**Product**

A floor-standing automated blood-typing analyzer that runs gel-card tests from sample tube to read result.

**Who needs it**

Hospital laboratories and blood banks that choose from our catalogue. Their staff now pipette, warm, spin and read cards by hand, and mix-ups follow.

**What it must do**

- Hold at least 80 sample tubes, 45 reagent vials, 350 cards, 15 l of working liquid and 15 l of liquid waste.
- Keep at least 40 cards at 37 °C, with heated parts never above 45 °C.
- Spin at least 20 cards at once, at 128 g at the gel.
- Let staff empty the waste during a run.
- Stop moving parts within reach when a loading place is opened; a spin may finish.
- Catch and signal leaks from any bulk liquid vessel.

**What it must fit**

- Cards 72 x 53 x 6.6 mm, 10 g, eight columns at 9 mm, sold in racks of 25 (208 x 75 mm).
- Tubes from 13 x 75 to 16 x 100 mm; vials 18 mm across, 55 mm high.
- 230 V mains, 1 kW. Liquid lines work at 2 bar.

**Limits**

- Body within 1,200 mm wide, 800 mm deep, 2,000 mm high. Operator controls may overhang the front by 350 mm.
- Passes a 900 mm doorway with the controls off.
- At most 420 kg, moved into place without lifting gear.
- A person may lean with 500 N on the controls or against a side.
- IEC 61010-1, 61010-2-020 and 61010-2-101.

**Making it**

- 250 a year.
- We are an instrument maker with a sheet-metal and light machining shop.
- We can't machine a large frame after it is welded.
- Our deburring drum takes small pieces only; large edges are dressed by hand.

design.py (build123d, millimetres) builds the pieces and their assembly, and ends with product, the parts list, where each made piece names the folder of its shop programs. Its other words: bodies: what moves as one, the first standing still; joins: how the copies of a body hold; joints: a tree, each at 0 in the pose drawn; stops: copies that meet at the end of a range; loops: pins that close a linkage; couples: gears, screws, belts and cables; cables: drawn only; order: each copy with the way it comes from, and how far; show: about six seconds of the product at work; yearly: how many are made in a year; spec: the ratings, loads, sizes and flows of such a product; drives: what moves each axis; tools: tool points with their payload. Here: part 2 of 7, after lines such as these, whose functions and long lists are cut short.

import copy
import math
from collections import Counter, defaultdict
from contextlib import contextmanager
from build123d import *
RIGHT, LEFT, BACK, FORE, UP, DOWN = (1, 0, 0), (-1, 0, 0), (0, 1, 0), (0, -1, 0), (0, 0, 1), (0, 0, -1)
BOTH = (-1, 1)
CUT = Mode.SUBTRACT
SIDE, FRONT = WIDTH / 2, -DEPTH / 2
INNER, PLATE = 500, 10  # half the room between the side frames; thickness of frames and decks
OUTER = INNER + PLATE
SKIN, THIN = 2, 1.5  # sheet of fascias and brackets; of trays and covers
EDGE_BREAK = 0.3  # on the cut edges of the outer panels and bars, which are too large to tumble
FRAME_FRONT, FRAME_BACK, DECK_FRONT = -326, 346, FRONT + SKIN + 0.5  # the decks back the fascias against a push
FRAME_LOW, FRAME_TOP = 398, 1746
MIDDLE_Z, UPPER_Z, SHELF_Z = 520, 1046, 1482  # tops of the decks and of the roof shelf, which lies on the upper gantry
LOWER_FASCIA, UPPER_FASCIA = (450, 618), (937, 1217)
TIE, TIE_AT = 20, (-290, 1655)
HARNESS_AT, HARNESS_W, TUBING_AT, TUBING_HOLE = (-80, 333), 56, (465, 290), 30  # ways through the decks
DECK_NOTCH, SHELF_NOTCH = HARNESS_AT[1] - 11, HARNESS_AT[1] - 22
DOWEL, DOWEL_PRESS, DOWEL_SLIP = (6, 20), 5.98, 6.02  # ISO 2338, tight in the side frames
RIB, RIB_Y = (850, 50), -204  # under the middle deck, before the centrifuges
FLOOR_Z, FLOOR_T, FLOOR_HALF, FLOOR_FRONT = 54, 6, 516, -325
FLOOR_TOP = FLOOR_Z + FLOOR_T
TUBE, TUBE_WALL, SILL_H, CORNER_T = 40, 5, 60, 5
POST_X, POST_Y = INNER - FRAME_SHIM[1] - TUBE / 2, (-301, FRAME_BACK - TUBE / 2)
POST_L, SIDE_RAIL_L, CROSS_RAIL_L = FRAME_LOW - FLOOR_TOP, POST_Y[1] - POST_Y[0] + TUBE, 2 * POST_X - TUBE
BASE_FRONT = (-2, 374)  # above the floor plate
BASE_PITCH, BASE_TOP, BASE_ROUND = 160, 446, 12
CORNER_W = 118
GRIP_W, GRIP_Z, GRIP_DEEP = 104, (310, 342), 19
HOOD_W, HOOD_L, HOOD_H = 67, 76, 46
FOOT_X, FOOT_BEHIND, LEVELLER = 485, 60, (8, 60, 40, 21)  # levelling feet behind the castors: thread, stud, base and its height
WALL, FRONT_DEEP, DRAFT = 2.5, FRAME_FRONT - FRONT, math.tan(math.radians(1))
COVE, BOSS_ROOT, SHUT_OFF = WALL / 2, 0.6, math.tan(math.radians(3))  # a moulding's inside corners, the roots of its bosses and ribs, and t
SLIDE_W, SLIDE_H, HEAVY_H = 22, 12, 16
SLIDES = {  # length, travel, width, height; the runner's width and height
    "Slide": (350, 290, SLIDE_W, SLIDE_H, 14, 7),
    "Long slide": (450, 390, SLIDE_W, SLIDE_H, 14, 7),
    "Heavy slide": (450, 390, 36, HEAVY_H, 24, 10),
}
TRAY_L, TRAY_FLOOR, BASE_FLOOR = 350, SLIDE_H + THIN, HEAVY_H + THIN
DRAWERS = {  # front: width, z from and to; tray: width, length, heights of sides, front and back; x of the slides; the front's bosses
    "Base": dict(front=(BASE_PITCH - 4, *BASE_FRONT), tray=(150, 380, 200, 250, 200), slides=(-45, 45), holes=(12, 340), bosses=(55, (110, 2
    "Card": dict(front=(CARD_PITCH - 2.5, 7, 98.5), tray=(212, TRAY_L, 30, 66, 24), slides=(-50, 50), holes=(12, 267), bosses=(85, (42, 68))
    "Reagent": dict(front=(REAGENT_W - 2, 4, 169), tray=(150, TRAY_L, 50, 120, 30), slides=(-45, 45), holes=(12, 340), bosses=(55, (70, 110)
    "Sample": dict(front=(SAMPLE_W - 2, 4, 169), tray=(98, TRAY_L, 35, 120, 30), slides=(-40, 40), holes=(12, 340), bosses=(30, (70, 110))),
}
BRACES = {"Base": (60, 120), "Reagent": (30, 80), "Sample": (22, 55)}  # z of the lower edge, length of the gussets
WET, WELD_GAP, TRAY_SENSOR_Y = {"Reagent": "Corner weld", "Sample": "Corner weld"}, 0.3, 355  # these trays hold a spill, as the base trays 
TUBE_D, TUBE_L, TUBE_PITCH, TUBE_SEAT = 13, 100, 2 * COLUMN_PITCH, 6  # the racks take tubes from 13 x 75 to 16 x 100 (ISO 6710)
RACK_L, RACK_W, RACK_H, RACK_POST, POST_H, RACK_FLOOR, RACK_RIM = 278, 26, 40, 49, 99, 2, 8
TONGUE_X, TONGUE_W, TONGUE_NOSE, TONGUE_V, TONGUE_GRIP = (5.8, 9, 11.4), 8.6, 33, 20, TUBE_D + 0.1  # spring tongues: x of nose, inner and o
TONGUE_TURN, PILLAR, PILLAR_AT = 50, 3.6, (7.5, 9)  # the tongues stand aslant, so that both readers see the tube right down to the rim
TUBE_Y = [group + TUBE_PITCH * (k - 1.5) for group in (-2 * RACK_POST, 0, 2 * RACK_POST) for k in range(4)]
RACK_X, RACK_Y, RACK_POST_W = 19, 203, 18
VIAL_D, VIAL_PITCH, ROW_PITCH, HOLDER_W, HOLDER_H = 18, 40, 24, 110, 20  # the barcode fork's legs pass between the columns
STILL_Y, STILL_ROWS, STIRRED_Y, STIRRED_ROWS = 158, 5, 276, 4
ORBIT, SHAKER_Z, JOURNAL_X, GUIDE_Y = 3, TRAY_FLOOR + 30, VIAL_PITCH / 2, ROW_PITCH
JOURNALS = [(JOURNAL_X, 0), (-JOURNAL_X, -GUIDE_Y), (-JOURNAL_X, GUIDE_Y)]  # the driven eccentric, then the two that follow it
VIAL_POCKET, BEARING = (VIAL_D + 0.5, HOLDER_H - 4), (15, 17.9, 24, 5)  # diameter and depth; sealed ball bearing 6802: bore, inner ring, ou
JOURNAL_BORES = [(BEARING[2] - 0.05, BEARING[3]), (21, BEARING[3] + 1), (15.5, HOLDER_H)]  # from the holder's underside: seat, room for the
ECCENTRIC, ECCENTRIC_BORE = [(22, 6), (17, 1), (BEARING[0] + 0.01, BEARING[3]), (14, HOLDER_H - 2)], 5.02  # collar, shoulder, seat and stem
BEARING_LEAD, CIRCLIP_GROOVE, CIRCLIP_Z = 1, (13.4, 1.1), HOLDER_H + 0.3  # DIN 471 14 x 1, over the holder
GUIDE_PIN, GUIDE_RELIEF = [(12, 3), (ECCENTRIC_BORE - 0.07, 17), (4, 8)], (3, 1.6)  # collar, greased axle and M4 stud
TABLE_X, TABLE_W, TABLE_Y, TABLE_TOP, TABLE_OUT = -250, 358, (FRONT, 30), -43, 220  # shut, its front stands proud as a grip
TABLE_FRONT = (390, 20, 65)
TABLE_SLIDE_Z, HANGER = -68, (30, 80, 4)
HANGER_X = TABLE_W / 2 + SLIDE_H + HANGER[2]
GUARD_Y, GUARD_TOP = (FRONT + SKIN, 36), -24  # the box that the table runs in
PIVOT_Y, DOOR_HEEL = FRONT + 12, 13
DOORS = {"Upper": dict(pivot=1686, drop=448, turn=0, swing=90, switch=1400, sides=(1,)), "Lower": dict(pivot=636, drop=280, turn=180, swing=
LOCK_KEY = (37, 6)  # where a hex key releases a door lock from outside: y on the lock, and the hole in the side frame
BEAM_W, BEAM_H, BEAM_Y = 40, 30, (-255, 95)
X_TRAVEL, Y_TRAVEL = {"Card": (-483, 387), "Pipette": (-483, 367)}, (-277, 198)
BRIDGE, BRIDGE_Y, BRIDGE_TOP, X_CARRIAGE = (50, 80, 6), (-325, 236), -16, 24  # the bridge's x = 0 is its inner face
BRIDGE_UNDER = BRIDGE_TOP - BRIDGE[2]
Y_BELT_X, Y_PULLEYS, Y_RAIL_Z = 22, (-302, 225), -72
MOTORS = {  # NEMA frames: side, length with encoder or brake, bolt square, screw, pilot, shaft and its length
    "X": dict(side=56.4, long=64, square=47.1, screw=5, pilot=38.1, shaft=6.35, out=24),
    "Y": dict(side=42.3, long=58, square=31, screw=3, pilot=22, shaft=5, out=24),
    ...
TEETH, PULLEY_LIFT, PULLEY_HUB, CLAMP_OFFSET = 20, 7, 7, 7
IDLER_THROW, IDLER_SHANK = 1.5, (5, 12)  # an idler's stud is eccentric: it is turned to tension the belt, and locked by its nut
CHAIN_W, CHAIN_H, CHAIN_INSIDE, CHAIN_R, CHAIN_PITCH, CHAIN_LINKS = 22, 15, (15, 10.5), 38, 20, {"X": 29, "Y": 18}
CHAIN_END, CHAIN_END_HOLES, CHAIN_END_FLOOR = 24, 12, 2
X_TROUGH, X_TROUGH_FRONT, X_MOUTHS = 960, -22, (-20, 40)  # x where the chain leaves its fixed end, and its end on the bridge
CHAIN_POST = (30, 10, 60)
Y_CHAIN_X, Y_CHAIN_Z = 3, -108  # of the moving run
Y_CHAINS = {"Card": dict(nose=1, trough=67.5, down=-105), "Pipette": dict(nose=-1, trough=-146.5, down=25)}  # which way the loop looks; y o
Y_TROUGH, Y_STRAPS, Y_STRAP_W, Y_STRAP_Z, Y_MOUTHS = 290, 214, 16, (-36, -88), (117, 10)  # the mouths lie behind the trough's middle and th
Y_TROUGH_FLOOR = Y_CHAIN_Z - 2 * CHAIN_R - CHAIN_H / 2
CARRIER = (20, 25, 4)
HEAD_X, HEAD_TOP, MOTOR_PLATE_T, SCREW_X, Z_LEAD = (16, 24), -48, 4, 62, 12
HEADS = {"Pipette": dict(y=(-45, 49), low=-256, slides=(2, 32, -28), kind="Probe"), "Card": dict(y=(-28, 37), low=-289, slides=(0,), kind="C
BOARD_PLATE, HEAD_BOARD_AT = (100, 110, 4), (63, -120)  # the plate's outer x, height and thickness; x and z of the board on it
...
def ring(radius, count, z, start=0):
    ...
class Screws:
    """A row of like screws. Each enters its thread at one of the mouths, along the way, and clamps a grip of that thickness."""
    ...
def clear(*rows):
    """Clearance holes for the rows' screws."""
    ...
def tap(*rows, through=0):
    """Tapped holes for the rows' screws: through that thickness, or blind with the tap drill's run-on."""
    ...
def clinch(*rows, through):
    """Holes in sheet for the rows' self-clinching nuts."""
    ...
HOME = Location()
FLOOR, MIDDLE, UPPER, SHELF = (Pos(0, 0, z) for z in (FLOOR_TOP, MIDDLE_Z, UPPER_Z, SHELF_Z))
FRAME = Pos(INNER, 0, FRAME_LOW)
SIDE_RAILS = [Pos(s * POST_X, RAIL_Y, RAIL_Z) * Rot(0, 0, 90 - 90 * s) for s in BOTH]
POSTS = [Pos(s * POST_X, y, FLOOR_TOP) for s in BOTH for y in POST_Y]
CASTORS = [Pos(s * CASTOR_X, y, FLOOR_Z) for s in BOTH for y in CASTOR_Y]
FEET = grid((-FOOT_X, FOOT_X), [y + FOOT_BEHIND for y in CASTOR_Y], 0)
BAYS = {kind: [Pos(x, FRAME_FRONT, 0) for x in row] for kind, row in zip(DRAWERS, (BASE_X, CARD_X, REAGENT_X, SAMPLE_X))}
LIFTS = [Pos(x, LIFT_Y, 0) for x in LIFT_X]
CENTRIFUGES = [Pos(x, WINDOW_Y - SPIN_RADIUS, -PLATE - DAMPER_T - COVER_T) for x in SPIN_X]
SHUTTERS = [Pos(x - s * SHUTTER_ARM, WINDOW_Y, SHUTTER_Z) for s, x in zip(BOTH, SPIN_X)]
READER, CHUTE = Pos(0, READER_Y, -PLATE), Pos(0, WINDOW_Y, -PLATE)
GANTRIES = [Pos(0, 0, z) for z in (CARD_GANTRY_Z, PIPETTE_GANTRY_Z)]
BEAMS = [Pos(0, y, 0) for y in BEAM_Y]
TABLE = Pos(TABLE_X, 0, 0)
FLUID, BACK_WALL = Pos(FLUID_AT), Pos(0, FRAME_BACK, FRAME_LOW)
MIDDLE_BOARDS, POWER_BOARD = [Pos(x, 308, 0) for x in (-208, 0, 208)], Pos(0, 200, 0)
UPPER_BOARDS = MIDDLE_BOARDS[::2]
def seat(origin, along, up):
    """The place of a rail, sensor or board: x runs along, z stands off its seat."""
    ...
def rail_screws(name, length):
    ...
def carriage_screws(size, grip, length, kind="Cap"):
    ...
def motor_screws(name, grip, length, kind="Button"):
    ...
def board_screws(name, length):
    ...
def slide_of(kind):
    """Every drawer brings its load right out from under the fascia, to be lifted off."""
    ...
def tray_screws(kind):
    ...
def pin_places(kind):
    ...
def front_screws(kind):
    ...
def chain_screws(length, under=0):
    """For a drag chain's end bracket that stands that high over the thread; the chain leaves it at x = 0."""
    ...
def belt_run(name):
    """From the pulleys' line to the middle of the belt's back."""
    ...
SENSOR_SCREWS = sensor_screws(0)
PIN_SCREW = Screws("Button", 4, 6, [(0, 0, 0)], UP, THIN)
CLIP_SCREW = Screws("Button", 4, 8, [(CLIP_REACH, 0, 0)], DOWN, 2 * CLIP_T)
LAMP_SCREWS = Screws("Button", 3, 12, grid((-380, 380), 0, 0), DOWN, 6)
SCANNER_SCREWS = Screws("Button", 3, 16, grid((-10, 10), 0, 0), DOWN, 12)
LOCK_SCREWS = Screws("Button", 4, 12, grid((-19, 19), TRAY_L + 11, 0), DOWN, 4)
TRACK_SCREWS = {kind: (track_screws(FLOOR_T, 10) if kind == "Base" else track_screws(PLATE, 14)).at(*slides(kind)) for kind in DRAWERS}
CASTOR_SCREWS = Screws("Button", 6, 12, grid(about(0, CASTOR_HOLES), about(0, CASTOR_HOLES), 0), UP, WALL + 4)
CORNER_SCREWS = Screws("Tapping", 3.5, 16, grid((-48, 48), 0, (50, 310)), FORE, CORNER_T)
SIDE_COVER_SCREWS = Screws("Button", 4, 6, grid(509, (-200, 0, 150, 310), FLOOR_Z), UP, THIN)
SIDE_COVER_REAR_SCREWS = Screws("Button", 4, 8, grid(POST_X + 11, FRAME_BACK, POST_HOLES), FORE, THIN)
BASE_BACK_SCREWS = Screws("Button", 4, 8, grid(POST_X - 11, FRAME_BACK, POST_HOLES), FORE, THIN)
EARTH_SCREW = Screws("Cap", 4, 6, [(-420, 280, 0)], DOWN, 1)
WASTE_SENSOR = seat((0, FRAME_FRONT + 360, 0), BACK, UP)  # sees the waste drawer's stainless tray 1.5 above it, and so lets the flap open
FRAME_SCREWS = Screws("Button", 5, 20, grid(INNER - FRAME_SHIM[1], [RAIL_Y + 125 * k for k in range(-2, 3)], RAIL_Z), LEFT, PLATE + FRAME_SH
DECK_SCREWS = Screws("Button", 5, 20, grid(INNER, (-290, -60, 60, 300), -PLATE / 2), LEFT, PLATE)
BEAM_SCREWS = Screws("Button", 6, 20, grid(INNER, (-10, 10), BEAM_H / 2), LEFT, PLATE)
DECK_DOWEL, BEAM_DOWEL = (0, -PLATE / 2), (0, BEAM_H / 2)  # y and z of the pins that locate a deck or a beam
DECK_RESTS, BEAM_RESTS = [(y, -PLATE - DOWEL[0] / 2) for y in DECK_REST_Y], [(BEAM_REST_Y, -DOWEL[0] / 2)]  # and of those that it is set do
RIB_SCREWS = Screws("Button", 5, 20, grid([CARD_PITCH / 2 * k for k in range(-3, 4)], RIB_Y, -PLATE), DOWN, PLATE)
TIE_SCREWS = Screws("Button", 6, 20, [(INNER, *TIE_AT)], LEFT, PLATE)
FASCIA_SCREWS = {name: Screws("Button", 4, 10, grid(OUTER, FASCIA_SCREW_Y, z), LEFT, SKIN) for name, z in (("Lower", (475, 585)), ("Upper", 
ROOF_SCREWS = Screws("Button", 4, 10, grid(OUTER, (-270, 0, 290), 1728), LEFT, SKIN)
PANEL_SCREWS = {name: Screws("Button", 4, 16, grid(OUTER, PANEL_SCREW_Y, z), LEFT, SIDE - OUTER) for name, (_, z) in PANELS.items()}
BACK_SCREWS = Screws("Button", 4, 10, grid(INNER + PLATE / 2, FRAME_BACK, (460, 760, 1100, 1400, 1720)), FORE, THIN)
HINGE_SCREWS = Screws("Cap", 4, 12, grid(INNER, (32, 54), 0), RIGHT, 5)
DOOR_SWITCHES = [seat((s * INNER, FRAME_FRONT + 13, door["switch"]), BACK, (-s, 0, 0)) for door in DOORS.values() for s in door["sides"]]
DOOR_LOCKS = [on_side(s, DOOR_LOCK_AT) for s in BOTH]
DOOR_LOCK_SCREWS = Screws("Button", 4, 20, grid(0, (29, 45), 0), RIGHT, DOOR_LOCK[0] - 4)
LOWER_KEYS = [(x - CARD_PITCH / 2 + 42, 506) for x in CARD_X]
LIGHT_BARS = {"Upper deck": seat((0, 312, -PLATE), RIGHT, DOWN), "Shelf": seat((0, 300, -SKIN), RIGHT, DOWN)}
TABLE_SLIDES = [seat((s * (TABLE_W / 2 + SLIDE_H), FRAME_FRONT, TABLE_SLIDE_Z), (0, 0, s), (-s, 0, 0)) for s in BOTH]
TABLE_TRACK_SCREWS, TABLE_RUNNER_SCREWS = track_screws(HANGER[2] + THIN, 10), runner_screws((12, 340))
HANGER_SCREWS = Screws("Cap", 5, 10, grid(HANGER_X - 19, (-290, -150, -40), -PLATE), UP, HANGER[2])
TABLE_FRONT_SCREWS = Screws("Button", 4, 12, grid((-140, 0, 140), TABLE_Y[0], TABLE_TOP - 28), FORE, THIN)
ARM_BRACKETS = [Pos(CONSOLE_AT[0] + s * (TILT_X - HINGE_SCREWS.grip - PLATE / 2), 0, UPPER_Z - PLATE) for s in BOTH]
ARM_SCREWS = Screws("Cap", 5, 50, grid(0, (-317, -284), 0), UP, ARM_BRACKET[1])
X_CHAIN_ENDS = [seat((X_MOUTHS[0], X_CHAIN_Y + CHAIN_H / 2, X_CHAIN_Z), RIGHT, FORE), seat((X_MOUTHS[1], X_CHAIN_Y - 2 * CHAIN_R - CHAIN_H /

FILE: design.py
CHAIN_POST_AT = Pos(X_MOUTHS[1] - CHAIN_END / 2, X_CHAIN_ENDS[1].position.Y - CHAIN_POST[1] / 2, BRIDGE_TOP)
CHAIN_POST_SCREWS = Screws("Button", 4, 12, grid((-9, 9), 0, 0), UP, BRIDGE[2])
Y_TROUGHS = {head: Pos(0, chain["trough"], 0) for head, chain in Y_CHAINS.items()}
Y_TROUGH_SCREWS = Screws("Button", 3, 12, grid(-BRIDGE[2], about(0, Y_STRAPS), Y_STRAP_Z), RIGHT, BOARD_LIFT + THIN)
Y_ANCHORS = {head: seat((Y_CHAIN_X, -chain["nose"] * Y_MOUTHS[0], Y_TROUGH_FLOOR), (0, chain["nose"], 0), UP) for head, chain in Y_CHAINS.items()}
Y_CHAIN_ENDS = {head: seat((Y_CHAIN_X, -chain["nose"] * Y_MOUTHS[1], Y_CHAIN_Z - CHAIN_H / 2), (0, chain["nose"], 0), UP) for head, chain in Y_CHAINS.items()}
Y_CHAIN_SCREWS = chain_screws(6)
SHANK = Pos(0, IDLER_THROW, 0)
Y_SENSOR = seat((38, Y_TRAVEL[1], BRIDGE_UNDER), BACK, DOWN)

# Heads
Y_CARRIAGE = seat((0, 0, Y_RAIL_Z), BACK, RIGHT)
Y_CARRIAGE_SCREWS = carriage_screws(15, HEAD_X[1] - HEAD_X[0], 12, "Countersunk")
MOTOR_PLATE_TOP = HEAD_TOP + MOTOR_PLATE_T
MOTOR_PLATE_SCREWS = Screws("Button", 3, 10, grid(sum(HEAD_X) / 2, (-23, 23), HEAD_TOP), DOWN, MOTOR_PLATE_T)
Y_CLAMP = Pos(Y_BELT_X + belt_run("Y") + CLAMP_OFFSET, 0, MOTOR_PLATE_TOP) * Rot(0, 0, -90)
Y_CLAMP_SCREWS = Screws("Button", 3, 10, grid((-7, 7), 0, 0), UP, MOTOR_PLATE_T)
Z_RAIL = seat((HEAD_X[1], 0, Z_RAIL_TOP), DOWN, RIGHT)
Z_MOTOR = seat((SCREW_X, 0, MOTOR_PLATE_TOP), BACK, DOWN)
Z_MOTOR_SCREWS = motor_screws("Probe", MOTOR_PLATE_T, 8)
Z_SEAT = seat((HEAD_X[1], 0, Z_CARRIAGE), DOWN, RIGHT)
SLIDER_SCREWS, CLAMP_ARM_SCREWS = carriage_screws(9, SLIDER[2] + WASHER_T, 6), carriage_screws(9, SLIDER[2] + ARM_T + SHIM, 10)  # on washers and shims, so as not to bottom
CLAMP_STOP_SCREW = Screws("Button", 3, 12, [(HEAD_X[1], -7, HEADS["Card"]["low"] + 5)], LEFT, BOARD_LIFT)
Z_NUT = Pos(SCREW_X, 0, SLIDER_UNDER)
Z_NUT_SCREWS = Screws("Button", 2.5, 5, grid(0, (-7, 7), 0), UP, 2.5)
PROBE_OFFSET = HEADS["Pipette"]["slides"][1] - PROBE_Y - TUBE_PITCH / 2
CARRIERS = {head: Pos(HEAD_X[0], (end * Pos(-CHAIN_END / 2, 0, 0)).position.Y, end.position.Z) for head, end in Y_CHAIN_ENDS.items()}
CARRIER_SCREWS = Screws("Button", 3, 10, grid(0, 0, (-10, -19)), RIGHT, CARRIER[2])
BOARD_PLATES = {head: Pos(0, y, HEAD_BOARD_AT[1]) * Rot(turn, 0, 0) for head, y, turn in (("Pipette", HEADS["Pipette"]["y"][1], 0), ("Card", HEADS["Card"]["y"][0], 180))}
BOARD_PLATE_SCREWS = Screws("Button", 3, 10, grid(sum(HEAD_X) / 2, 0, (-35, 35)), FORE, BOARD_PLATE[2])
HEAD_BOARD = seat((HEAD_BOARD_AT[0], BOARD_PLATE[2], 0), UP, BACK)
LASERS = {head: seat((HEAD_X[0], y, -231), DOWN, LEFT) for head, y in (("Pipette", PROBE_Y), ("Card", 0))}
LEVEL_SENSOR = seat((HEAD_X[0], -13, -231), DOWN, LEFT)
CARD_SCANNER = seat((HEAD_X[1], 25, -235), DOWN, RIGHT)
FOOT_Z = HEADS["Pipette"]["low"]
FOOT_SCREWS = Screws("Button", 3, 12, grid(sum(HEAD_X) / 2, HEADS["Pipette"]["slides"], FOOT_Z), UP, FOOT_T)
WASH_SCREWS = Screws("Button", 3, 12, grid((-6.5, 6.5), 0, 0), UP, FOOT_T)
WASH = Pos(PROBE_X, PROBE_Y, FOOT_Z)
HEAD_COVER_SCREWS = Screws("Button", 3, 8, grid(sum(HEAD_X) / 2, HEADS["Pipette"]["y"][0], (-100, -200)), BACK, THIN)
FORK_LEGS = {side: Pos(FORK_X, FORK_MIDDLE - HEADS["Pipette"]["slides"][2], SLIDER_UNDER) * Rot(0, 0, 90 - 90 * side) for side in BOTH[::-1]}
FORK_SCREWS = {side: Screws("Button", 3, 5, grid(FORK_W / 2 - 14, (-15 * side, 0), 0), UP, SKIN) for side in BOTH}
FORK_READERS = {side: seat((FORK_W / 2 - SKIN, side * (FORK_Y[0] + TUBE_READER[1] / 2 - FORK_MIDDLE), OPTICS_Z), (0, 0, side), LEFT) for side in BOTH}
TUBE_READER_SCREWS = Screws("Button", 3, 12, grid((-11, 11), 0, 0), DOWN, TUBE_READER[2] - 3)
GRIPPER_AT = Pos(CARD_LINE, 0, GRIPPER_Z)
GRIPPER_SCREWS = Screws("Button", 3, 20, grid(-GRIPPER[0] / 2, (-8, 8), GRIPPER[2] - 12), LEFT, GRIPPER[0])
JAWS = [GRIPPER_AT * Rot(0, 0, turn) for turn in (0, 180)]
FINGER_SCREWS = Screws("Button", 2.5, 8, grid(-FINGER_T / 2, (11, 18), -7), LEFT, FINGER_T)

# Lifts
LIFT_MOTOR = Pos(0, 0, -PLATE)
LIFT_MOTOR_SCREWS = motor_screws("Lift", PLATE, 14)
COLUMN_FOOT_SCREWS = Screws("Cap", 5, 20, grid((-20, 20), COLUMN_Y + PLATE / 2, 0), UP, PLATE)
COLUMN_HEAD_SCREWS = Screws("Button", 5, 20, grid((-20, 20), COLUMN_Y + PLATE / 2, COLUMN_L), DOWN, PLATE)
LIFT_RAIL = seat((0, COLUMN_Y, LIFT_RAIL_START), UP, FORE)
LIFT_RAIL_SCREWS = rail_screws("Lift", 12).at(LIFT_RAIL)
LIFT_SEAT = seat((0, COLUMN_Y, LIFT_CARRIAGE), UP, FORE)
BRACKET_SCREWS = carriage_screws(15, BRACKET[2], 10)
LIFT_SENSOR = seat((23, COLUMN_Y, LIFT_CARRIAGE), UP, FORE)
FLAG_SCREWS = Screws("Button", 3, 6, grid((34, 43), BRACKET_Y, LIFT_CARRIAGE), FORE, FLAG[2])
LIFT_NUT = Pos(0, 0, SEAT_Z)
COLUMN_CLIP, BRACKET_CLIP = seat((-28, COLUMN_Y + PLATE + CLIP_LIFT, 290), RIGHT, BACK), seat((-65, BRACKET_Y, 38), RIGHT, BACK)
COLUMN_CLIP_SCREW = Screws("Button", 4, 16, [(CLIP_REACH, 0, -CLIP_LIFT)], DOWN, CLIP_SCREW.grip + CLIP_LIFT)
LIFT_NUT_SCREWS = Screws("Cap", 3, 8, grid((-8, 8), 0, 0), DOWN, 3.5)
BLOCK_SCREWS = Screws("Button", 3, 14, grid((-3 * SLOT_PITCH, 3 * SLOT_PITCH), about(INCUBATOR_Y, 24), BLOCK_Z), UP, BLOCK_Z - BRACKET_Z)
SOLENOID_SCREWS = Screws("Button", 3, 35, grid((21, 37), PLUNGER_AT[1], SEAT_Z + MAGNET_LIFT), UP, BRACKET[2] + MAGNET_LIFT)
COMB_SCREW = Screws("Button", 3, 6, [PLUNGER_AT], LEFT, THIN)

# Under the middle deck
SPIN_LEADS = [(x - s * SPIN_LEAD[0], WINDOW_Y - SPIN_RADIUS + SPIN_LEAD[1]) for s, x in zip(BOTH, SPIN_X)]  # behind the card drawers, between their slides
DECK_LEADS = [(x, y, -PLATE) for x, y in (*SPIN_LEADS, *LEAD_HOLES)]
SHUTTER_SCREWS = Screws("Button", 3, 14, grid(0, about(SHUTTER_MAGNET[2] + SHUTTER_MAGNET[1] / 2, 20), -SHUTTER_Z), UP, PLATE)
EARS = [(s * EAR_R * math.cos(math.radians(30)), k * EAR_R / 2) for s in BOTH for k in BOTH]
SLEEVE_L = COVER_T + 2 * DAMPER_T
EAR_SCREWS = Screws("Cap", 5, 25, [(x, y, COVER_T + DAMPER_T) for x, y in EARS], UP, SLEEVE_L + MOUNT_WASHER[2])
SPIN_MOTOR_SCREWS = Screws("Button", 4, 12, ring(32, 4, 0, 45), DOWN, COVER_T)
BOWL_SCREWS = Screws("Button", 4, 8, ring(COVER_R - 6, 2, 0, 60) + ring(COVER_R - 6, 2, 0, 120), UP, THIN)  # all within reach from the base drawers' bays
BOWL_MAGNET = seat((-9, COVER_R - 6.5, -THIN), UP, BACK)
BOWL_SWITCHES = [seat((x, WINDOW_Y - SPIN_RADIUS + COVER_R + 10, -PLATE), RIGHT, DOWN) for x in SPIN_X]
HUB_TOP = ROTOR_TOP - ROTOR_T
HUB_SCREWS = Screws("Button", 4, 14, ring(18, 4, HUB_TOP, 45), DOWN, ROTOR_T)
HUB_SET_Z = HUB_TOP - HUB[1][1] - HUB[2][1] / 2
HUB_END = HUB_TOP - HUB[1][1] - HUB[2][1]
SHAFT_END_SCREW = Screws("Button", 6, 12, [(0, 0, HUB_END + 1)], UP, END_WASHER[2] + 1)  # its washer carries the rotor, and draws the hub up to the shaft's shoulder
KEEPER_SCREWS = Screws("Button", 3, 8, ring(SPIN_RADIUS, STATIONS, ROTOR_TOP, 15), DOWN, SKIN)
STATION_TURNS = [Rot(0, 0, 360 / STATIONS * k) for k in range(STATIONS)]
READER_SCREWS = Screws("Button", 4, 8, grid((READER_X[0] - 11, READER_X[1] + 11), (-22, 22), 0), UP, THIN)
SEAT_SCREWS = Screws("Tapping", 3.5, 13, grid(0, (-25, 25), THIN - READER_DEEP), UP, THIN)
BACKLIGHT_SCREWS = Screws("Button", 3, 5, grid(READER_X[0] + THIN, (-30, 30), LENS_Z), RIGHT, THIN)
CAMERA_SCREWS = Screws("Button", 3, 6, grid(READER_X[1] - THIN, (-10, 10), LENS_Z), LEFT, THIN)
CHUTE_SCREWS = Screws("Button", 4, 8, grid(about(0, 2 * CHUTE_HALF + 22), (-28, 24), 0), UP, THIN)
TROUGH = Pos(0, *CHUTE_START) * Rot(CHUTE_SLOPE, 0, 0)
FLAP_MOTOR = seat((CHUTE_HALF, *FLAP_AT), UP, LEFT)
FLAP_MOTOR_SCREWS = motor_screws("Flap", THIN, 5)

# Reagent drawers, dilution well, fluids, electronics
SHAKER = Pos(JOURNAL_X - ORBIT, STIRRED_Y, SHAKER_Z - SKIN)
SHAKER_SCREWS = motor_screws("Shaker", SKIN, 6)
SADDLE_SCREWS = Screws("Button", 3, 6, grid((-62, 62), about(STIRRED_Y, 2 * GUIDE_Y), TRAY_FLOOR), UP, THIN)
STILL_SCREWS = Screws("Button", 4, 10, grid(about(0, VIAL_PITCH), about(STILL_Y, 3 * ROW_PITCH), TRAY_FLOOR), UP, THIN)
ECCENTRIC_Z = SHAKER_Z + GUIDE_PIN[0][1]
BEARING_Z = ECCENTRIC[0][1] + ECCENTRIC[1][1]
STIRRED_Z = ECCENTRIC_Z + BEARING_Z
WELL_Z = BASIN_T + WELL_LEG
WELL_PLACE = Pos(*WELL_AT, WELL_Z)
WELL_SCREWS = Screws("Cap", 4, 40, grid(0, (-34, 34), 0), DOWN, WELL[2])
BOARD_HOOD_SCREWS = Screws("Button", 3, 8, grid((-33, 26.5), BOARD_HOOD["wall"] - 8, 0), DOWN, THIN)
VIBRATOR_SCREWS = Screws("Button", 3, 10, grid((-15, 15), 0, 0), UP, 3)
FLUID_FOOT_SCREWS = Screws("Button", 5, 8, grid((-320, -80, 80, 320), -13, 0), DOWN, SKIN)
MANIFOLD_AT = Pos(0, SKIN, MANIFOLD_Z)
MANIFOLD_SCREWS = Screws("Button", 4, 12, grid((-60, 60), 0, 20), BACK, SKIN)
VALVE_SCREWS = Screws("Cap", 3, 10, grid(0, MANIFOLD[1], (-20, 16)), FORE, 4)
VALVES = [Pos(x, 0, 0) for x in VALVE_X]
UNIT_SCREWS = Screws("Button", 4, 8, grid((-22, 22), 0, (-35, 35)), BACK, SKIN)
SELECTOR_SCREWS = Screws("Button", 4, 8, grid(0, 0, (-15, 15)), BACK, SKIN)
PUMPS, SYRINGES, SELECTORS = ([Pos(x, SKIN, MANIFOLD_Z) for x in row] for row in (PUMP_X, SYRINGE_X, SELECTOR_X))
FLUID_BOARDS = [seat((-354, SKIN, z), RIGHT, BACK) for z in (250, 160)]
CLOT_SENSORS = [seat((x, SKIN, CLOT_Z), RIGHT, BACK) for x in SYRINGE_X]
FLUID_NUTS = board_screws("Axis", 12).at(*FLUID_BOARDS), SCANNER_SCREWS.at(*CLOT_SENSORS)
LEAK_SENSOR = Pos(-120, DRIP_AT[1] + 45, DRIP_T)
SHELF_SCREWS = Screws("Cap", 5, 10, grid(SHELF_POST_X, 0, BEAM_H), DOWN, SKIN)
BOX_SCREWS = Screws("Button", 4, 6, grid(BOX_X[0] - 11, (-200, 270), 0) + grid(BOX_X[1] + 11, (130, 270), 0), DOWN, THIN)
COMPUTER_SCREWS = Screws("Button", 4, 8, grid((-90, 90), (-110, 110), 0), UP, SKIN)
SUPPLY_SCREWS = Screws("Button", 4, 6, grid((-45, 45), (-120, 120), 0), UP, SKIN)
SHELF_EARTH_SCREW = Screws("Cap", 4, 6, [(-325, 282, 0)], DOWN, 1)
SHELF_CLIP = seat((-197, 300, 0), BACK, UP)
SHELF_NUTS = BOX_SCREWS, LAMP_SCREWS.at(LIGHT_BARS["Shelf"]), board_screws("Power", 12).at(POWER_BOARD), SHELF_EARTH_SCREW, CLIP_SCREW.at(SHELF_CLIP)


# ---------------------------------------------------------------- made pieces: base

def square_tube(axis, span):
    for size, radius, mode in ((TUBE, TUBE_WALL + 1, Mode.ADD), (TUBE - 2 * TUBE_WALL, 1, CUT)):
        prism(axis, span, rounded(about(0, size), about(0, size), radius), mode)


def make_chassis_floor(edge=EDGE_BREAK):
    with BuildPart() as floor:
        prism("z", (-FLOOR_T, 0), rounded((-FLOOR_HALF, FLOOR_HALF), (FLOOR_FRONT, FRAME_BACK), 2))
        break_edges(floor, FLOOR_T, edge)
        clear(TRACK_SCREWS["Base"].at(*BAYS["Base"]))
        rows = CASTOR_SCREWS.at(*CASTORS), SIDE_COVER_SCREWS.both_sides(), FLUID_FOOT_SCREWS.at(FLUID)
        tap(*[row.within(FLOOR) for row in rows], EARTH_SCREW, SENSOR_SCREWS.at(WASTE_SENSOR), through=FLOOR_T)
        rod(LEVELLER[0], FEET, DOWN, FLOOR_T, CUT)  # M8
    return floor.part


def make_chassis_post():
    with BuildPart() as post:
        square_tube("z", (0, POST_L))
        tap(SIDE_COVER_REAR_SCREWS.within(POSTS[3]), BASE_BACK_SCREWS.within(POSTS[3]), through=TUBE_WALL)
    return post.part


def make_chassis_side_rail():
    with BuildPart() as rail:
        square_tube("y", about(0, SIDE_RAIL_L))
        tap(FRAME_SCREWS.within(SIDE_RAILS[1]), through=TUBE_WALL)
    return rail.part


def make_chassis_cross_rail():
    with BuildPart() as rail:
        square_tube("x", about(0, CROSS_RAIL_L))
    return rail.part


def make_chassis_sill():
    """Stands on the floor plate between two posts, and takes their load to the castors."""
    with BuildPart() as sill:
        block(about(0, FLOOR_T), inset(POST_Y, TUBE / 2), (0, SILL_H))
    return sill.part


def make_corner_plate():
    with BuildPart() as plate:
        prism("y", (0, CORNER_T), rounded(about(0, CORNER_W - 8), (0, POST_L - 4), 2))
        clear(CORNER_SCREWS)
    return plate.part


def make_castor_hood():
    with BuildPart() as hood:
        drafted(HOOD_W, HOOD_L, (-HOOD_H, 0), 8, end=COVE + WALL)
        drafted(HOOD_W - 2 * WALL, HOOD_L - 2 * WALL, (-HOOD_H, -WALL), 8 - WALL, CUT, end=COVE)
        clear(CASTOR_SCREWS)
    return hood.part


def grip_opening():
    """What is left out of the grip's roof, so that the fingers hook up behind the face."""
    top, behind, half = GRIP_Z[1], WALL - FRONT_DEEP, GRIP_W / 2 - 4
    with BuildPart() as opening:
        prism("x", (-half, half), [(behind, top - 0.5), (0, top - 2), (0, top + 2 * WALL), (behind, top + 2 * WALL)])
        prism("z", about(top, 6 * WALL), [(half, 0), (-half, 0), (-half - behind * SHUT_OFF, behind), (half + behind * SHUT_OFF, behind)], Mode.INTERSECT)
    return opening.part


def moulded_front(width, low, high, top_round, bosses, grip=False):
    """A shell that is open at y = 0 and drawn off toward -y, with a boss for each of the screws."""
    roots = lambda: front.edges(Select.NEW).filter_by_position(Axis.Y, WALL - FRONT_DEEP - 0.01, WALL - FRONT_DEEP + 0.01)
    with BuildPart() as front:
        add(front_body(width, low, high, top_round, 0))
        add(front_body(width, low, high, top_round, WALL), mode=CUT)
        if grip:
            with Locations(seat((0, -FRONT_DEEP, sum(GRIP_Z) / 2), RIGHT, BACK)):
                drafted(GRIP_W + 2 * WALL, GRIP_Z[1] - GRIP_Z[0] + 2 * WALL, (1, GRIP_DEEP + WALL), 3 + WALL, end=COVE + WALL)
                fillet(roots(), COVE)
                drafted(GRIP_W, GRIP_Z[1] - GRIP_Z[0], (0, GRIP_DEEP), 3, CUT, end=COVE)
                with Locations((GRIP_W / 2 - 22, 0, 0)):
                    drafted(WALL, GRIP_Z[1] - GRIP_Z[0] + 2, (GRIP_DEEP + 1, 6), 0.5)  # the rib that parts grip and label
                fillet(front.edges(Select.NEW), BOSS_ROOT)
            add(grip_opening(), mode=CUT)
        mouths = [p.position for p in bosses.places]
        peg(7.5, [p - Vector(0, FRONT_DEEP - 1, 0) for p in mouths], BACK, FRONT_DEEP - 1)
        fillet(roots(), BOSS_ROOT)
        peg(2.9, mouths, FORE, FRONT_DEEP - WALL, CUT)
    return front.part


def front_body(width, low, high, top_round, wall):
    deep, half, low, high = FRONT_DEEP - wall, width / 2 - wall, low + wall, high - wall
    less, edge = deep * DRAFT, max(3 - wall, COVE)
    with BuildPart() as body:
        prism("x", (-width, width), [(0, low), (0, high), (-deep, high - less, max(top_round - wall, edge + 0.5)), (-deep, low + less, edge + 0.5)])
        prism("z", (low - 1, high + 1), [(half, 0), (-half, 0), (less - half, -deep, edge), (half - less, -deep, edge)], Mode.INTERSECT)
    return body.part


def make_corner_cover():
    return moulded_front(CORNER_W, *BASE_FRONT, BASE_ROUND, CORNER_SCREWS)


def base_side(side, edge):
    """The cover on that side of the base, with one flange under the floor plate and one behind the rear post."""
    home, back, low = Pos(side * SIDE, 0, FLOOR_Z), FRAME_BACK + THIN, -THIN
    web, end = sorted((0, -side * THIN)), back - relief(THIN)
    with BuildPart() as cover:
        block(web, (FRAME_FRONT, end), (low + relief(THIN), BASE_TOP - FLOOR_Z))
        folded("y", (FRAME_FRONT, end), [(-side * 17, low), (0, low), (0, 30)][::side], THIN)
        folded("z", (low + relief(THIN), POST_L), [(0, end - 30), (0, back), (-side * (SIDE - POST_X - 1), back)][::side], THIN)
        break_edges(cover, THIN, edge)
        clear(SIDE_COVER_SCREWS.both_sides().within(home), SIDE_COVER_REAR_SCREWS.both_sides().within(home))
    return cover.part

def make_left_base_cover(edge=EDGE_BREAK):
    return base_side(-1, edge)


def make_right_base_cover(edge=EDGE_BREAK):
    return base_side(1, edge)


def make_base_back(edge=EDGE_BREAK):
    home = Pos(0, FRAME_BACK, FLOOR_TOP)
    with BuildPart() as back:
        prism("y", (0, THIN), rounded(about(0, 2 * POST_X - 2), (0, POST_L), 2))
        clear(BASE_BACK_SCREWS.both_sides().within(home))
        vents(grid([60 + 12 * k for k in range(16)], 0, 260), 80)
        break_edges(back, THIN, edge)
    return back.part


def vents(points, length):
    """Upright slots through a wall that lies at y = 0, too narrow for a finger."""
    with BuildSketch(section("y", 0)) as slots:
        with Locations(*[(x, z) for x, _, z in points]):
            SlotOverall(length, 6, rotation=90)
    extrude(slots.sketch, THIN, dir=BACK, mode=CUT)


# ---------------------------------------------------------------- made pieces: drawers

def drawer_tray(kind, *rows):
    width, length, *rims = DRAWERS[kind]["tray"]
    with BuildPart() as tray:
        pan(about(0, width), (0, length), SLIDES[slide_of(kind)][3], THIN, *rims, closed=kind in WET)
        clear(tray_screws(kind), front_screws(kind), *rows)
    return tray.part


def tray_corners(kind):
    width, length, *_ = DRAWERS[kind]["tray"]
    corners = (-width / 2, 0), (width / 2, 0), (width / 2, length), (-width / 2, length)
    return [Pos(x, y, SLIDES[slide_of(kind)][3]) * Rot(0, 0, 90 * k) for k, (x, y) in enumerate(corners)]


def make_corner_weld(kind):
    """The bead that shuts a tray's corner and the relief at its foot, as high as the lowest rim."""
    with BuildPart() as bead:
        for side, high in ((relief(THIN), relief(THIN)), (THIN + WELD_GAP, min(DRAWERS[kind]["tray"][2:]))):
            prism("z", (0, high), [(0, 0, THIN), (side, 0), (side, side), (0, side)])
    return bead.part


def make_base_tray():
    """Floor, front and back in one strip. The sides are taller than the floor is wide, and so are welded on."""
    width, length, _, front, back = DRAWERS["Base"]["tray"]
    with BuildPart() as tray:
        folded("x", about(0, width - 2 * THIN), [(0, HEAVY_H + front), (0, HEAVY_H), (length, HEAVY_H), (length, HEAVY_H + back)], THIN)
        clear(tray_screws("Base"), front_screws("Base"))
    return tray.part


def make_base_tray_side():
    length, high = DRAWERS["Base"]["tray"][1:3]
    with BuildPart() as side:
        prism("x", (0, THIN), [(0, HEAVY_H, 2 * THIN), (length, HEAVY_H, 2 * THIN), (length, HEAVY_H + high), (0, HEAVY_H + high)])
    return side.part


def make_card_tray():
    return drawer_tray("Card", PIN_SCREW.at(*pin_places("Card")))


def make_reagent_tray():
    return drawer_tray("Reagent", SADDLE_SCREWS, STILL_SCREWS)


def make_sample_tray():
    return drawer_tray("Sample", PIN_SCREW.at(*pin_places("Sample")))


def tray_brace(kind):
    """Takes the front's screws, and leads their pull through two gussets into the tray's sides."""
    half, (low, reach) = DRAWERS[kind]["tray"][0] / 2 - THIN, BRACES[kind]
    top, rim = max(DRAWERS[kind]["bosses"][1]) + 8, SLIDES[slide_of(kind)][3] + DRAWERS[kind]["tray"][2]
    with BuildPart() as brace:
        folded("z", (low, top), [(-half, reach), (-half, THIN), (half, THIN), (half, reach)], THIN)
        prism("x", (-half, half), [(10, top), (reach, rim), (reach, top)], CUT)
        clear(front_screws(kind))
    return brace.part


def make_base_brace():
    return tray_brace("Base")


def make_reagent_brace():
    return tray_brace("Reagent")


def make_sample_brace():
    return tray_brace("Sample")


def make_base_front():
    return moulded_front(*DRAWERS["Base"]["front"], BASE_ROUND, front_screws("Base"), grip=True)


def make_card_front():
    return moulded_front(*DRAWERS["Card"]["front"], 3.5, front_screws("Card"))


def make_reagent_front():
    return moulded_front(*DRAWERS["Reagent"]["front"], 3.5, front_screws("Reagent"))


def make_sample_front():
    return moulded_front(*DRAWERS["Sample"]["front"], 3.5, front_screws("Sample"))


TONGUES = [Pos(0, y, 0) * Rot(0, 0, TONGUE_TURN + turn) for y in TUBE_Y for turn in (0, 180)]


def tongue_taper():
    """Trims a tongue, or the core under it, to flanks that lean in from the root."""
    root, tip = TONGUE_W / 2, TONGUE_W / 2 - RACK_H * SHUT_OFF
    prism("x", (0, RACK_W), [(-root, 0), (root, 0), (tip, RACK_H), (-tip, RACK_H)], Mode.INTERSECT)


def tongue_window():
    """The room under a tongue's nose, cored through the rack's foot."""
    nose, inner, _ = TONGUE_X
    with BuildPart() as core:
        prism("y", about(0, 2 * TONGUE_W), [(nose - TONGUE_NOSE * SHUT_OFF, 0), (inner, 0), (inner - TONGUE_NOSE * DRAFT / 2, TONGUE_NOSE), (nose, TONGUE_NOSE)])
        tongue_taper()
    return core.part


def rack_tongue():
    """A tapered leaf with a notched nose and a lead-in; two of them face each other, just clear the thinnest tube, and spring apart for a thicker one."""
    (nose, inner, outer), turn = TONGUE_X, math.radians(TONGUE_V)
    root = (TONGUE_GRIP / 2 - TONGUE_NOSE * DRAFT / 2) / math.cos(turn)
    with BuildPart() as tongue:
        prism("y", about(0, 2 * TONGUE_W), [(nose, 0), (outer, 0), (outer - RACK_H * DRAFT / 2, RACK_H), (nose, RACK_H)])
        tongue_taper()
        fillet(tongue.edges().filter_by(lambda edge: edge.length > RACK_H - 1).group_by(Axis.X)[-1], 1.2)
        with BuildSketch(Plane.XY) as notch:
            Polygon((root, 0), (0, root / math.tan(turn)), (0, -root / math.tan(turn)), align=None)
        extrude(notch.sketch, RACK_H, taper=-0.5, mode=CUT)
        prism("y", about(0, 2 * TONGUE_W), [(inner, RACK_H), (nose, RACK_H), (nose, TONGUE_NOSE + 3)], CUT)
    return tongue.part


def make_sample_rack():
    """Twelve places on a rimmed foot, in three groups, with two hollow posts to carry it by; these fit over the tray's pins."""
    ends = [(-s * PILLAR_AT[0], y + s * PILLAR_AT[1], 0) for s, row in zip(BOTH, (TUBE_Y[::4], TUBE_Y[3::4])) for y in row]
    tongue, window = rack_tongue(), tongue_window()
    with BuildPart() as rack:
        drafted(RACK_W, RACK_L, (0, RACK_RIM), 6)
        drafted(RACK_W - 2 * RACK_FLOOR, RACK_L - 2 * RACK_FLOOR, (RACK_RIM, RACK_FLOOR), 4, CUT)
        with Locations(*TONGUES):
            add(tongue)
            add(window, mode=CUT)
        with Locations(*ends):
            drafted(PILLAR, PILLAR, (RACK_FLOOR, RACK_H), 0.8)  # a knocked tube is caught by its neighbours' tongues, or by one of these pillars
        with Locations(*grid(0, (-RACK_POST, RACK_POST), 0)):
            drafted(RACK_POST_W, RACK_POST_W, (RACK_FLOOR, POST_H), 5)
            drafted(RACK_POST_W - 2 * RACK_FLOOR, RACK_POST_W - 2 * RACK_FLOOR, (0, POST_H - RACK_FLOOR), 3, CUT)
        peg(TUBE_SEAT, grid(0, TUBE_Y, RACK_FLOOR), DOWN, RACK_FLOOR, CUT)  # centres the tube's round bottom
    return rack.part


def vial_spots(rows, z):
    return grid((-VIAL_PITCH, 0, VIAL_PITCH), [ROW_PITCH * (k - (rows - 1) / 2) for k in range(rows)], z)


def vial_holder(rows):
    block(about(0, HOLDER_W), about(0, rows * ROW_PITCH), (0, HOLDER_H))
    rod(VIAL_POCKET[0], vial_spots(rows, HOLDER_H), DOWN, VIAL_POCKET[1], CUT)


def make_still_holder():
    with BuildPart() as holder:
        vial_holder(STILL_ROWS)
        tap(STILL_SCREWS.within(Pos(0, STILL_Y, TRAY_FLOOR)))
    return holder.part


def make_stirred_holder():
    """Rides on the ball bearings of three like eccentrics, so that every vial goes round the same circle."""
    with BuildPart() as holder:
        vial_holder(STIRRED_ROWS)
        for d, deep in JOURNAL_BORES:
            rod(d, [(x, y, 0) for x, y in JOURNALS], UP, deep, CUT)
    return holder.part


def make_shaker_saddle():
    with BuildPart() as saddle:
        top = SHAKER_Z - TRAY_FLOOR
        folded("y", about(0, 2 * GUIDE_Y + 20), [(70, SKIN), (48, SKIN), (48, top), (-48, top), (-48, SKIN), (-70, SKIN)], SKIN)
        home = Pos(0, STIRRED_Y, TRAY_FLOOR)
        clear(SHAKER_SCREWS.at(SHAKER).within(home))
        clinch(SADDLE_SCREWS.within(home), through=SKIN)
        rod(MOTORS["Shaker"]["pilot"] + 0.3, [(JOURNAL_X - ORBIT, 0, top)], DOWN, SKIN, CUT)
        rod(GUIDE_PIN[2][0] + 0.1, [(x - ORBIT, y, top) for x, y in JOURNALS[1:]], DOWN, SKIN, CUT)
    return saddle.part


def make_eccentric():
    """A collar, a bearing's seat and a stem, bored off centre for the motor's shaft, or to run in grease on a guide pin."""
    (collar, thick), z = ECCENTRIC[0], 0
    with BuildPart() as eccentric:
        for d, length in ECCENTRIC:
            rod(d, [(0, 0, z)], UP, length)
            z += length
        chamfer(eccentric.edges().group_by(Axis.Z)[-1], 0.3)
        with Locations((0, 0, BEARING_Z + BEARING[3])):
            Cone(ECCENTRIC[2][0] / 2, ECCENTRIC[3][0] / 2, BEARING_LEAD, align=(Align.CENTER, Align.CENTER, Align.MIN))  # leads the bearing on to its seat
        rod(collar, [(0, 0, BEARING_Z + CIRCLIP_Z)], UP, CIRCLIP_GROOVE[1], CUT)
        rod(CIRCLIP_GROOVE[0], [(0, 0, BEARING_Z + CIRCLIP_Z)], UP, CIRCLIP_GROOVE[1])
        rod(ECCENTRIC_BORE, [(-ORBIT, 0, 0)], UP, z, CUT)
        rod(3, [(-ORBIT, 0, thick / 2)], RIGHT, collar, CUT)  # M3
    return eccentric.part


def make_guide_pin():
    (collar, thick), (guide, long), (stud, deep) = GUIDE_PIN
    with BuildPart() as pin:
        rod(GUIDE_RELIEF[0], [(0, 0, 0)], DOWN, GUIDE_RELIEF[1])
        rod(stud, [(0, 0, -deep)], UP, deep - GUIDE_RELIEF[1])
        rod(collar, [(0, 0, 0)], UP, thick)
        rod(guide, [(0, 0, thick)], UP, long)
        chamfer(pin.edges().group_by(Axis.Z)[-1] + pin.edges().group_by(Axis.Z)[0], 0.5)
    return pin.part


def make_table(edge=EDGE_BREAK):
    x, top = about(0, TABLE_W), TABLE_TOP
    with BuildPart() as table:
        folded("y", inset(TABLE_Y, relief(THIN)), [(x[1], top - 45), (x[1], top), (x[0], top), (x[0], top - 45)], THIN)
        folded("x", inset(x, relief(THIN)), [(TABLE_Y[1], top - 20), (TABLE_Y[1], top), (TABLE_Y[0], top), (TABLE_Y[0], top - 45)], THIN)
        break_edges(table, THIN, edge)
        clear(TABLE_RUNNER_SCREWS.at(*TABLE_SLIDES), TABLE_FRONT_SCREWS)
    return table.part


def make_table_front():
    w, deep, high = TABLE_FRONT
    with BuildPart() as front:
        prism("x", about(0, w), rounded((-deep, 0), (-high, 0), 2))
        break_ends(front, EDGE_BREAK)
        tap(TABLE_FRONT_SCREWS.within(Pos(0, TABLE_Y[0], TABLE_TOP)))
    return front.part


def table_hanger(side):
    home = Pos(side * HANGER_X, 0, -PLATE)
    with BuildPart() as hanger:
        prism("y", (FRAME_FRONT, FRAME_FRONT + SLIDES["Slide"][0]), angle((0, -side * HANGER[0]), (0, -HANGER[1]), HANGER[2]))
        clear(HANGER_SCREWS.both_sides().within(home), TABLE_TRACK_SCREWS.at(*TABLE_SLIDES).within(home))
        if side > 0:
            heads = TRACK_SCREWS["Sample"].at(BAYS["Sample"][0]).within(TABLE * home).places
            rod(9, [(p.position.X, p.position.Y, 0) for p in heads if p.position.X < 0], DOWN, HANGER[2], CUT)  # room for the heads of a drawer's screws
    return hanger.part


def make_left_table_hanger():
    return table_hanger(-1)


def make_right_table_hanger():
    return table_hanger(1)


def make_table_guard():
    """Shuts the table's opening off from the card robot: a floor, two sides, a back, and a lip down to the door."""
    (front, back), half, low = GUARD_Y, HANGER_X + THIN, -PLATE - HANGER[1] - 2 * THIN
    with BuildPart() as guard:
        folded("y", (front + relief(THIN), back - relief(THIN)), [(-half, GUARD_TOP), (-half, low), (half, low), (half, GUARD_TOP)], THIN)
        folded("x", inset((-half, half), relief(THIN)), [(front + THIN, UPPER_FASCIA[0] - UPPER_Z), (front + THIN, low), (back, low), (back, GUARD_TOP)], THIN)
        clear(TABLE_TRACK_SCREWS.at(*TABLE_SLIDES))
    return guard.part


# ---------------------------------------------------------------- made pieces: frame and covers

def dowel_places(pins, *homes):
    """Where those pins enter the side frames from outside, for a deck or beam in each of the homes."""
    return [home * facing((s * OUTER, y, z), (-s, 0, 0)) for s in BOTH for home in homes for y, z in pins]


def dowel_holes(pin):
    with Locations(*dowel_places([pin], HOME)):
        Cylinder(DOWEL_SLIP / 2, DOWEL[1] + 3, align=STANDING, mode=CUT)


def make_side_frame():
    """A plate braced like an hourglass, drawn at the cabinet's heights above its own foot."""
    lift = lambda corners: [(c[0], c[1] - FRAME_LOW, *c[2:]) for c in corners]
    notch = FRAME_FRONT + 10  # room for the doors' heels
    outline = [(FRAME_FRONT, FRAME_LOW), (FRAME_BACK, FRAME_LOW), (FRAME_BACK, FRAME_TOP), (notch + 6, FRAME_TOP), (notch, FRAME_TOP - 10), (notch, 1660, 5), (FRAME_FRONT, 1660),
               (FRAME_FRONT, 660), (notch, 660, 5), (notch, 610, 5), (FRAME_FRONT, 610)]
    windows = [rounded((-220, 220), (1553, 1635), 12), [(-165, 1420, 12), (0, 1110, 12), (165, 1420, 12)], [(-190, 567, 12), (190, 567, 12), (0, 900, 12)]]
    for s in BOTH:
        windows += [[(s * 272, 1012, 12), (s * 272, 1380, 8), (s * 100, 1012, 12)], [(s * 272, 896, 12), (s * 272, 620, 8), (s * 118, 896, 12)]]
        windows += [[(s * 208, 1400, 8), (s * 232, 1400, 8), (s * 72, 1080, 8), (s * 48, 1080, 8)], [(s * 220, 600, 8), (s * 244, 600, 8), (s * 84, 880, 8), (s * 60, 880, 8)]]
    with BuildPart() as frame:
        prism("x", (0, PLATE), lift(outline))
        for window in windows:
            prism("x", (0, PLATE), lift(window), CUT)
        clear(*[row.within(FRAME) for row in (FRAME_SCREWS, DECK_SCREWS.at(MIDDLE, UPPER), BEAM_SCREWS.at(*BEAMS).at(*GANTRIES), TIE_SCREWS)])
        hinges = HINGE_SCREWS.at(*[Pos(0, PIVOT_Y, door["pivot"]) for door in DOORS.values()])
        rows = *FASCIA_SCREWS.values(), *PANEL_SCREWS.values(), ROOF_SCREWS, hinges, SENSOR_SCREWS.at(*[place for place in DOOR_SWITCHES if place.position.X > 0]), DOOR_LOCK_SCREWS.at(DOOR_LOCKS[1])
        tap(*[row.within(FRAME) for row in rows], through=PLATE)
        tap(BACK_SCREWS.within(FRAME))
        pins = dowel_places([DECK_DOWEL, *DECK_RESTS], MIDDLE, UPPER) + dowel_places([BEAM_DOWEL, *BEAM_RESTS], *[gantry * beam for gantry in GANTRIES for beam in BEAMS])
        rod(DOWEL_PRESS, [(FRAME.inverse() * p).position for p in pins if p.position.X > 0], LEFT, PLATE, CUT)
        rod(LOCK_KEY[1], [(FRAME.inverse() * DOOR_LOCKS[1] * Pos(0, LOCK_KEY[0], 0)).position], RIGHT, PLATE, CUT)
    return frame.part


def harness_notch(front, z, grow=0, mode=CUT):
    prism("z", z, rounded(about(HARNESS_AT[0], HARNESS_W + 2 * grow), (front - grow, FRAME_BACK + 20), 5 + grow), mode)


def deck():
    block((-INNER, INNER), (DECK_FRONT, FRAME_BACK), (-PLATE, 0))
    tap(DECK_SCREWS.both_sides())
    dowel_holes(DECK_DOWEL)
    harness_notch(DECK_NOTCH, (-PLATE, 0))
    rod(TUBING_HOLE, [(*TUBING_AT, 0)], DOWN, PLATE, CUT)


def make_middle_deck():
    with BuildPart() as plate:
        deck()
        for x, y in (*[(x, WINDOW_Y) for x in (*SPIN_X, 0)], (0, READER_Y)):
            prism("z", (-PLATE, 0), rounded(about(x, WINDOW_W), about(y, WINDOW_L - 2), 5), CUT)
        for x, _ in LOWER_KEYS:
            prism("z", (-PLATE, 0), rounded(about(x, 22), (FRONT - 10, FRONT + 20), 5), CUT)
        rod(MOTORS["Lift"]["pilot"] + 0.4, grid(LIFT_X, LIFT_Y, 0), DOWN, PLATE, CUT)
        rod(LEAD_HOLE, DECK_LEADS, UP, PLATE, CUT)
        clear(TRACK_SCREWS["Card"].at(*BAYS["Card"]), LIFT_MOTOR_SCREWS.at(LIFT_MOTOR).at(*LIFTS), COLUMN_FOOT_SCREWS.at(*LIFTS), RIB_SCREWS, SHUTTER_SCREWS.at(*SHUTTERS))
        tap(LOCK_SCREWS.at(*BAYS["Card"]), EAR_SCREWS.at(*CENTRIFUGES), READER_SCREWS.at(READER), CHUTE_SCREWS.at(CHUTE), SENSOR_SCREWS.at(*BOWL_SWITCHES), through=PLATE)
        tap(board_screws("Axis", 12).at(*MIDDLE_BOARDS), BOARD_HOOD_SCREWS.at(*MIDDLE_BOARDS), through=PLATE)
    return plate.part


def make_deck_rib():
    """Lifts the deck's own frequency above the centrifuges' speed."""
    with BuildPart() as rib:
        block(about(0, RIB[0]), about(RIB_Y, PLATE), (-PLATE - RIB[1], -PLATE))
        tap(RIB_SCREWS)
    return rib.part


def lift_opening(z, grow=0, mode=CUT):
    w, y = LIFT_OPENING
    prism("z", z, rounded(about(0, w + 2 * grow), inset(y, -grow), 6 + grow), mode)


def make_upper_deck():
    with BuildPart() as plate:
        deck()
        with Locations(*LIFTS):
            lift_opening((-PLATE, 0))
        rod(BUSH_SEAT, grid(LIFT_X, LIFT_Y, 0), DOWN, PLATE, CUT)
        clear(*[TRACK_SCREWS[kind].at(*BAYS[kind]) for kind in ("Reagent", "Sample")], COLUMN_HEAD_SCREWS.at(*LIFTS).at(MIDDLE).within(UPPER))
        rows = LOCK_SCREWS.at(*BAYS["Reagent"], *BAYS["Sample"]), HANGER_SCREWS.both_sides().at(TABLE), ARM_SCREWS.at(*ARM_BRACKETS).within(UPPER), LAMP_SCREWS.at(LIGHT_BARS["Upper deck"])
        tap(*rows, board_screws("Axis", 12).at(*UPPER_BOARDS), BOARD_HOOD_SCREWS.at(*UPPER_BOARDS), through=PLATE)
        rod(WELL_SCREWS.d, [(WELL_AT[0], WELL_AT[1] + p.position.Y, 0) for p in WELL_SCREWS.places], DOWN, PLATE, CUT)
    return plate.part


def make_tie_bar():
    with BuildPart() as bar:
        block((-INNER, INNER), about(0, TIE), about(0, TIE))
        tap(TIE_SCREWS.both_sides().within(Pos(0, *TIE_AT)))
    return bar.part


def make_shelf():
    x, end = (-SHELF_HALF, SHELF_HALF), FRAME_BACK - 2
    with BuildPart() as shelf:
        folded("y", (SHELF_FRONT + relief(SKIN), end), [(x[0], 16), (x[0], -SKIN), (x[1], -SKIN), (x[1], 16)], SKIN)
        folded("x", inset(x, relief(SKIN)), [(0, 0), (SHELF_FRONT, 0), (SHELF_FRONT, -SHELF_LIP)], SKIN)
        harness_notch(SHELF_NOTCH, (-SKIN, 0))
        clear(SHELF_SCREWS.at(*BEAMS).at(GANTRIES[1]).within(SHELF), COMPUTER_SCREWS.at(Pos(*COMPUTER_AT)), SUPPLY_SCREWS.at(Pos(*SUPPLY_AT)))
        clinch(*SHELF_NUTS, through=SKIN)
    return shelf.part


def make_electronics_cover():
    (left, right), (front, back) = BOX_X, BOX_Y
    with BuildPart() as cover:
        folded("y", (front + relief(THIN), back), [(right + 20, THIN), (right, THIN), (right, BOX_H), (left, BOX_H), (left, THIN), (left - 20, THIN)], THIN)
        folded("x", inset(BOX_X, relief(THIN)), [(0, BOX_H), (front, BOX_H), (front, 3)], THIN)
        with Locations(*grid([-290 + 24 * k for k in range(17)], -150, BOX_H - THIN)):
            prism("z", (0, THIN), rounded((-3, 3), (-50, 50), 2.5), CUT)  # air inlet
        clear(BOX_SCREWS)
    return cover.part
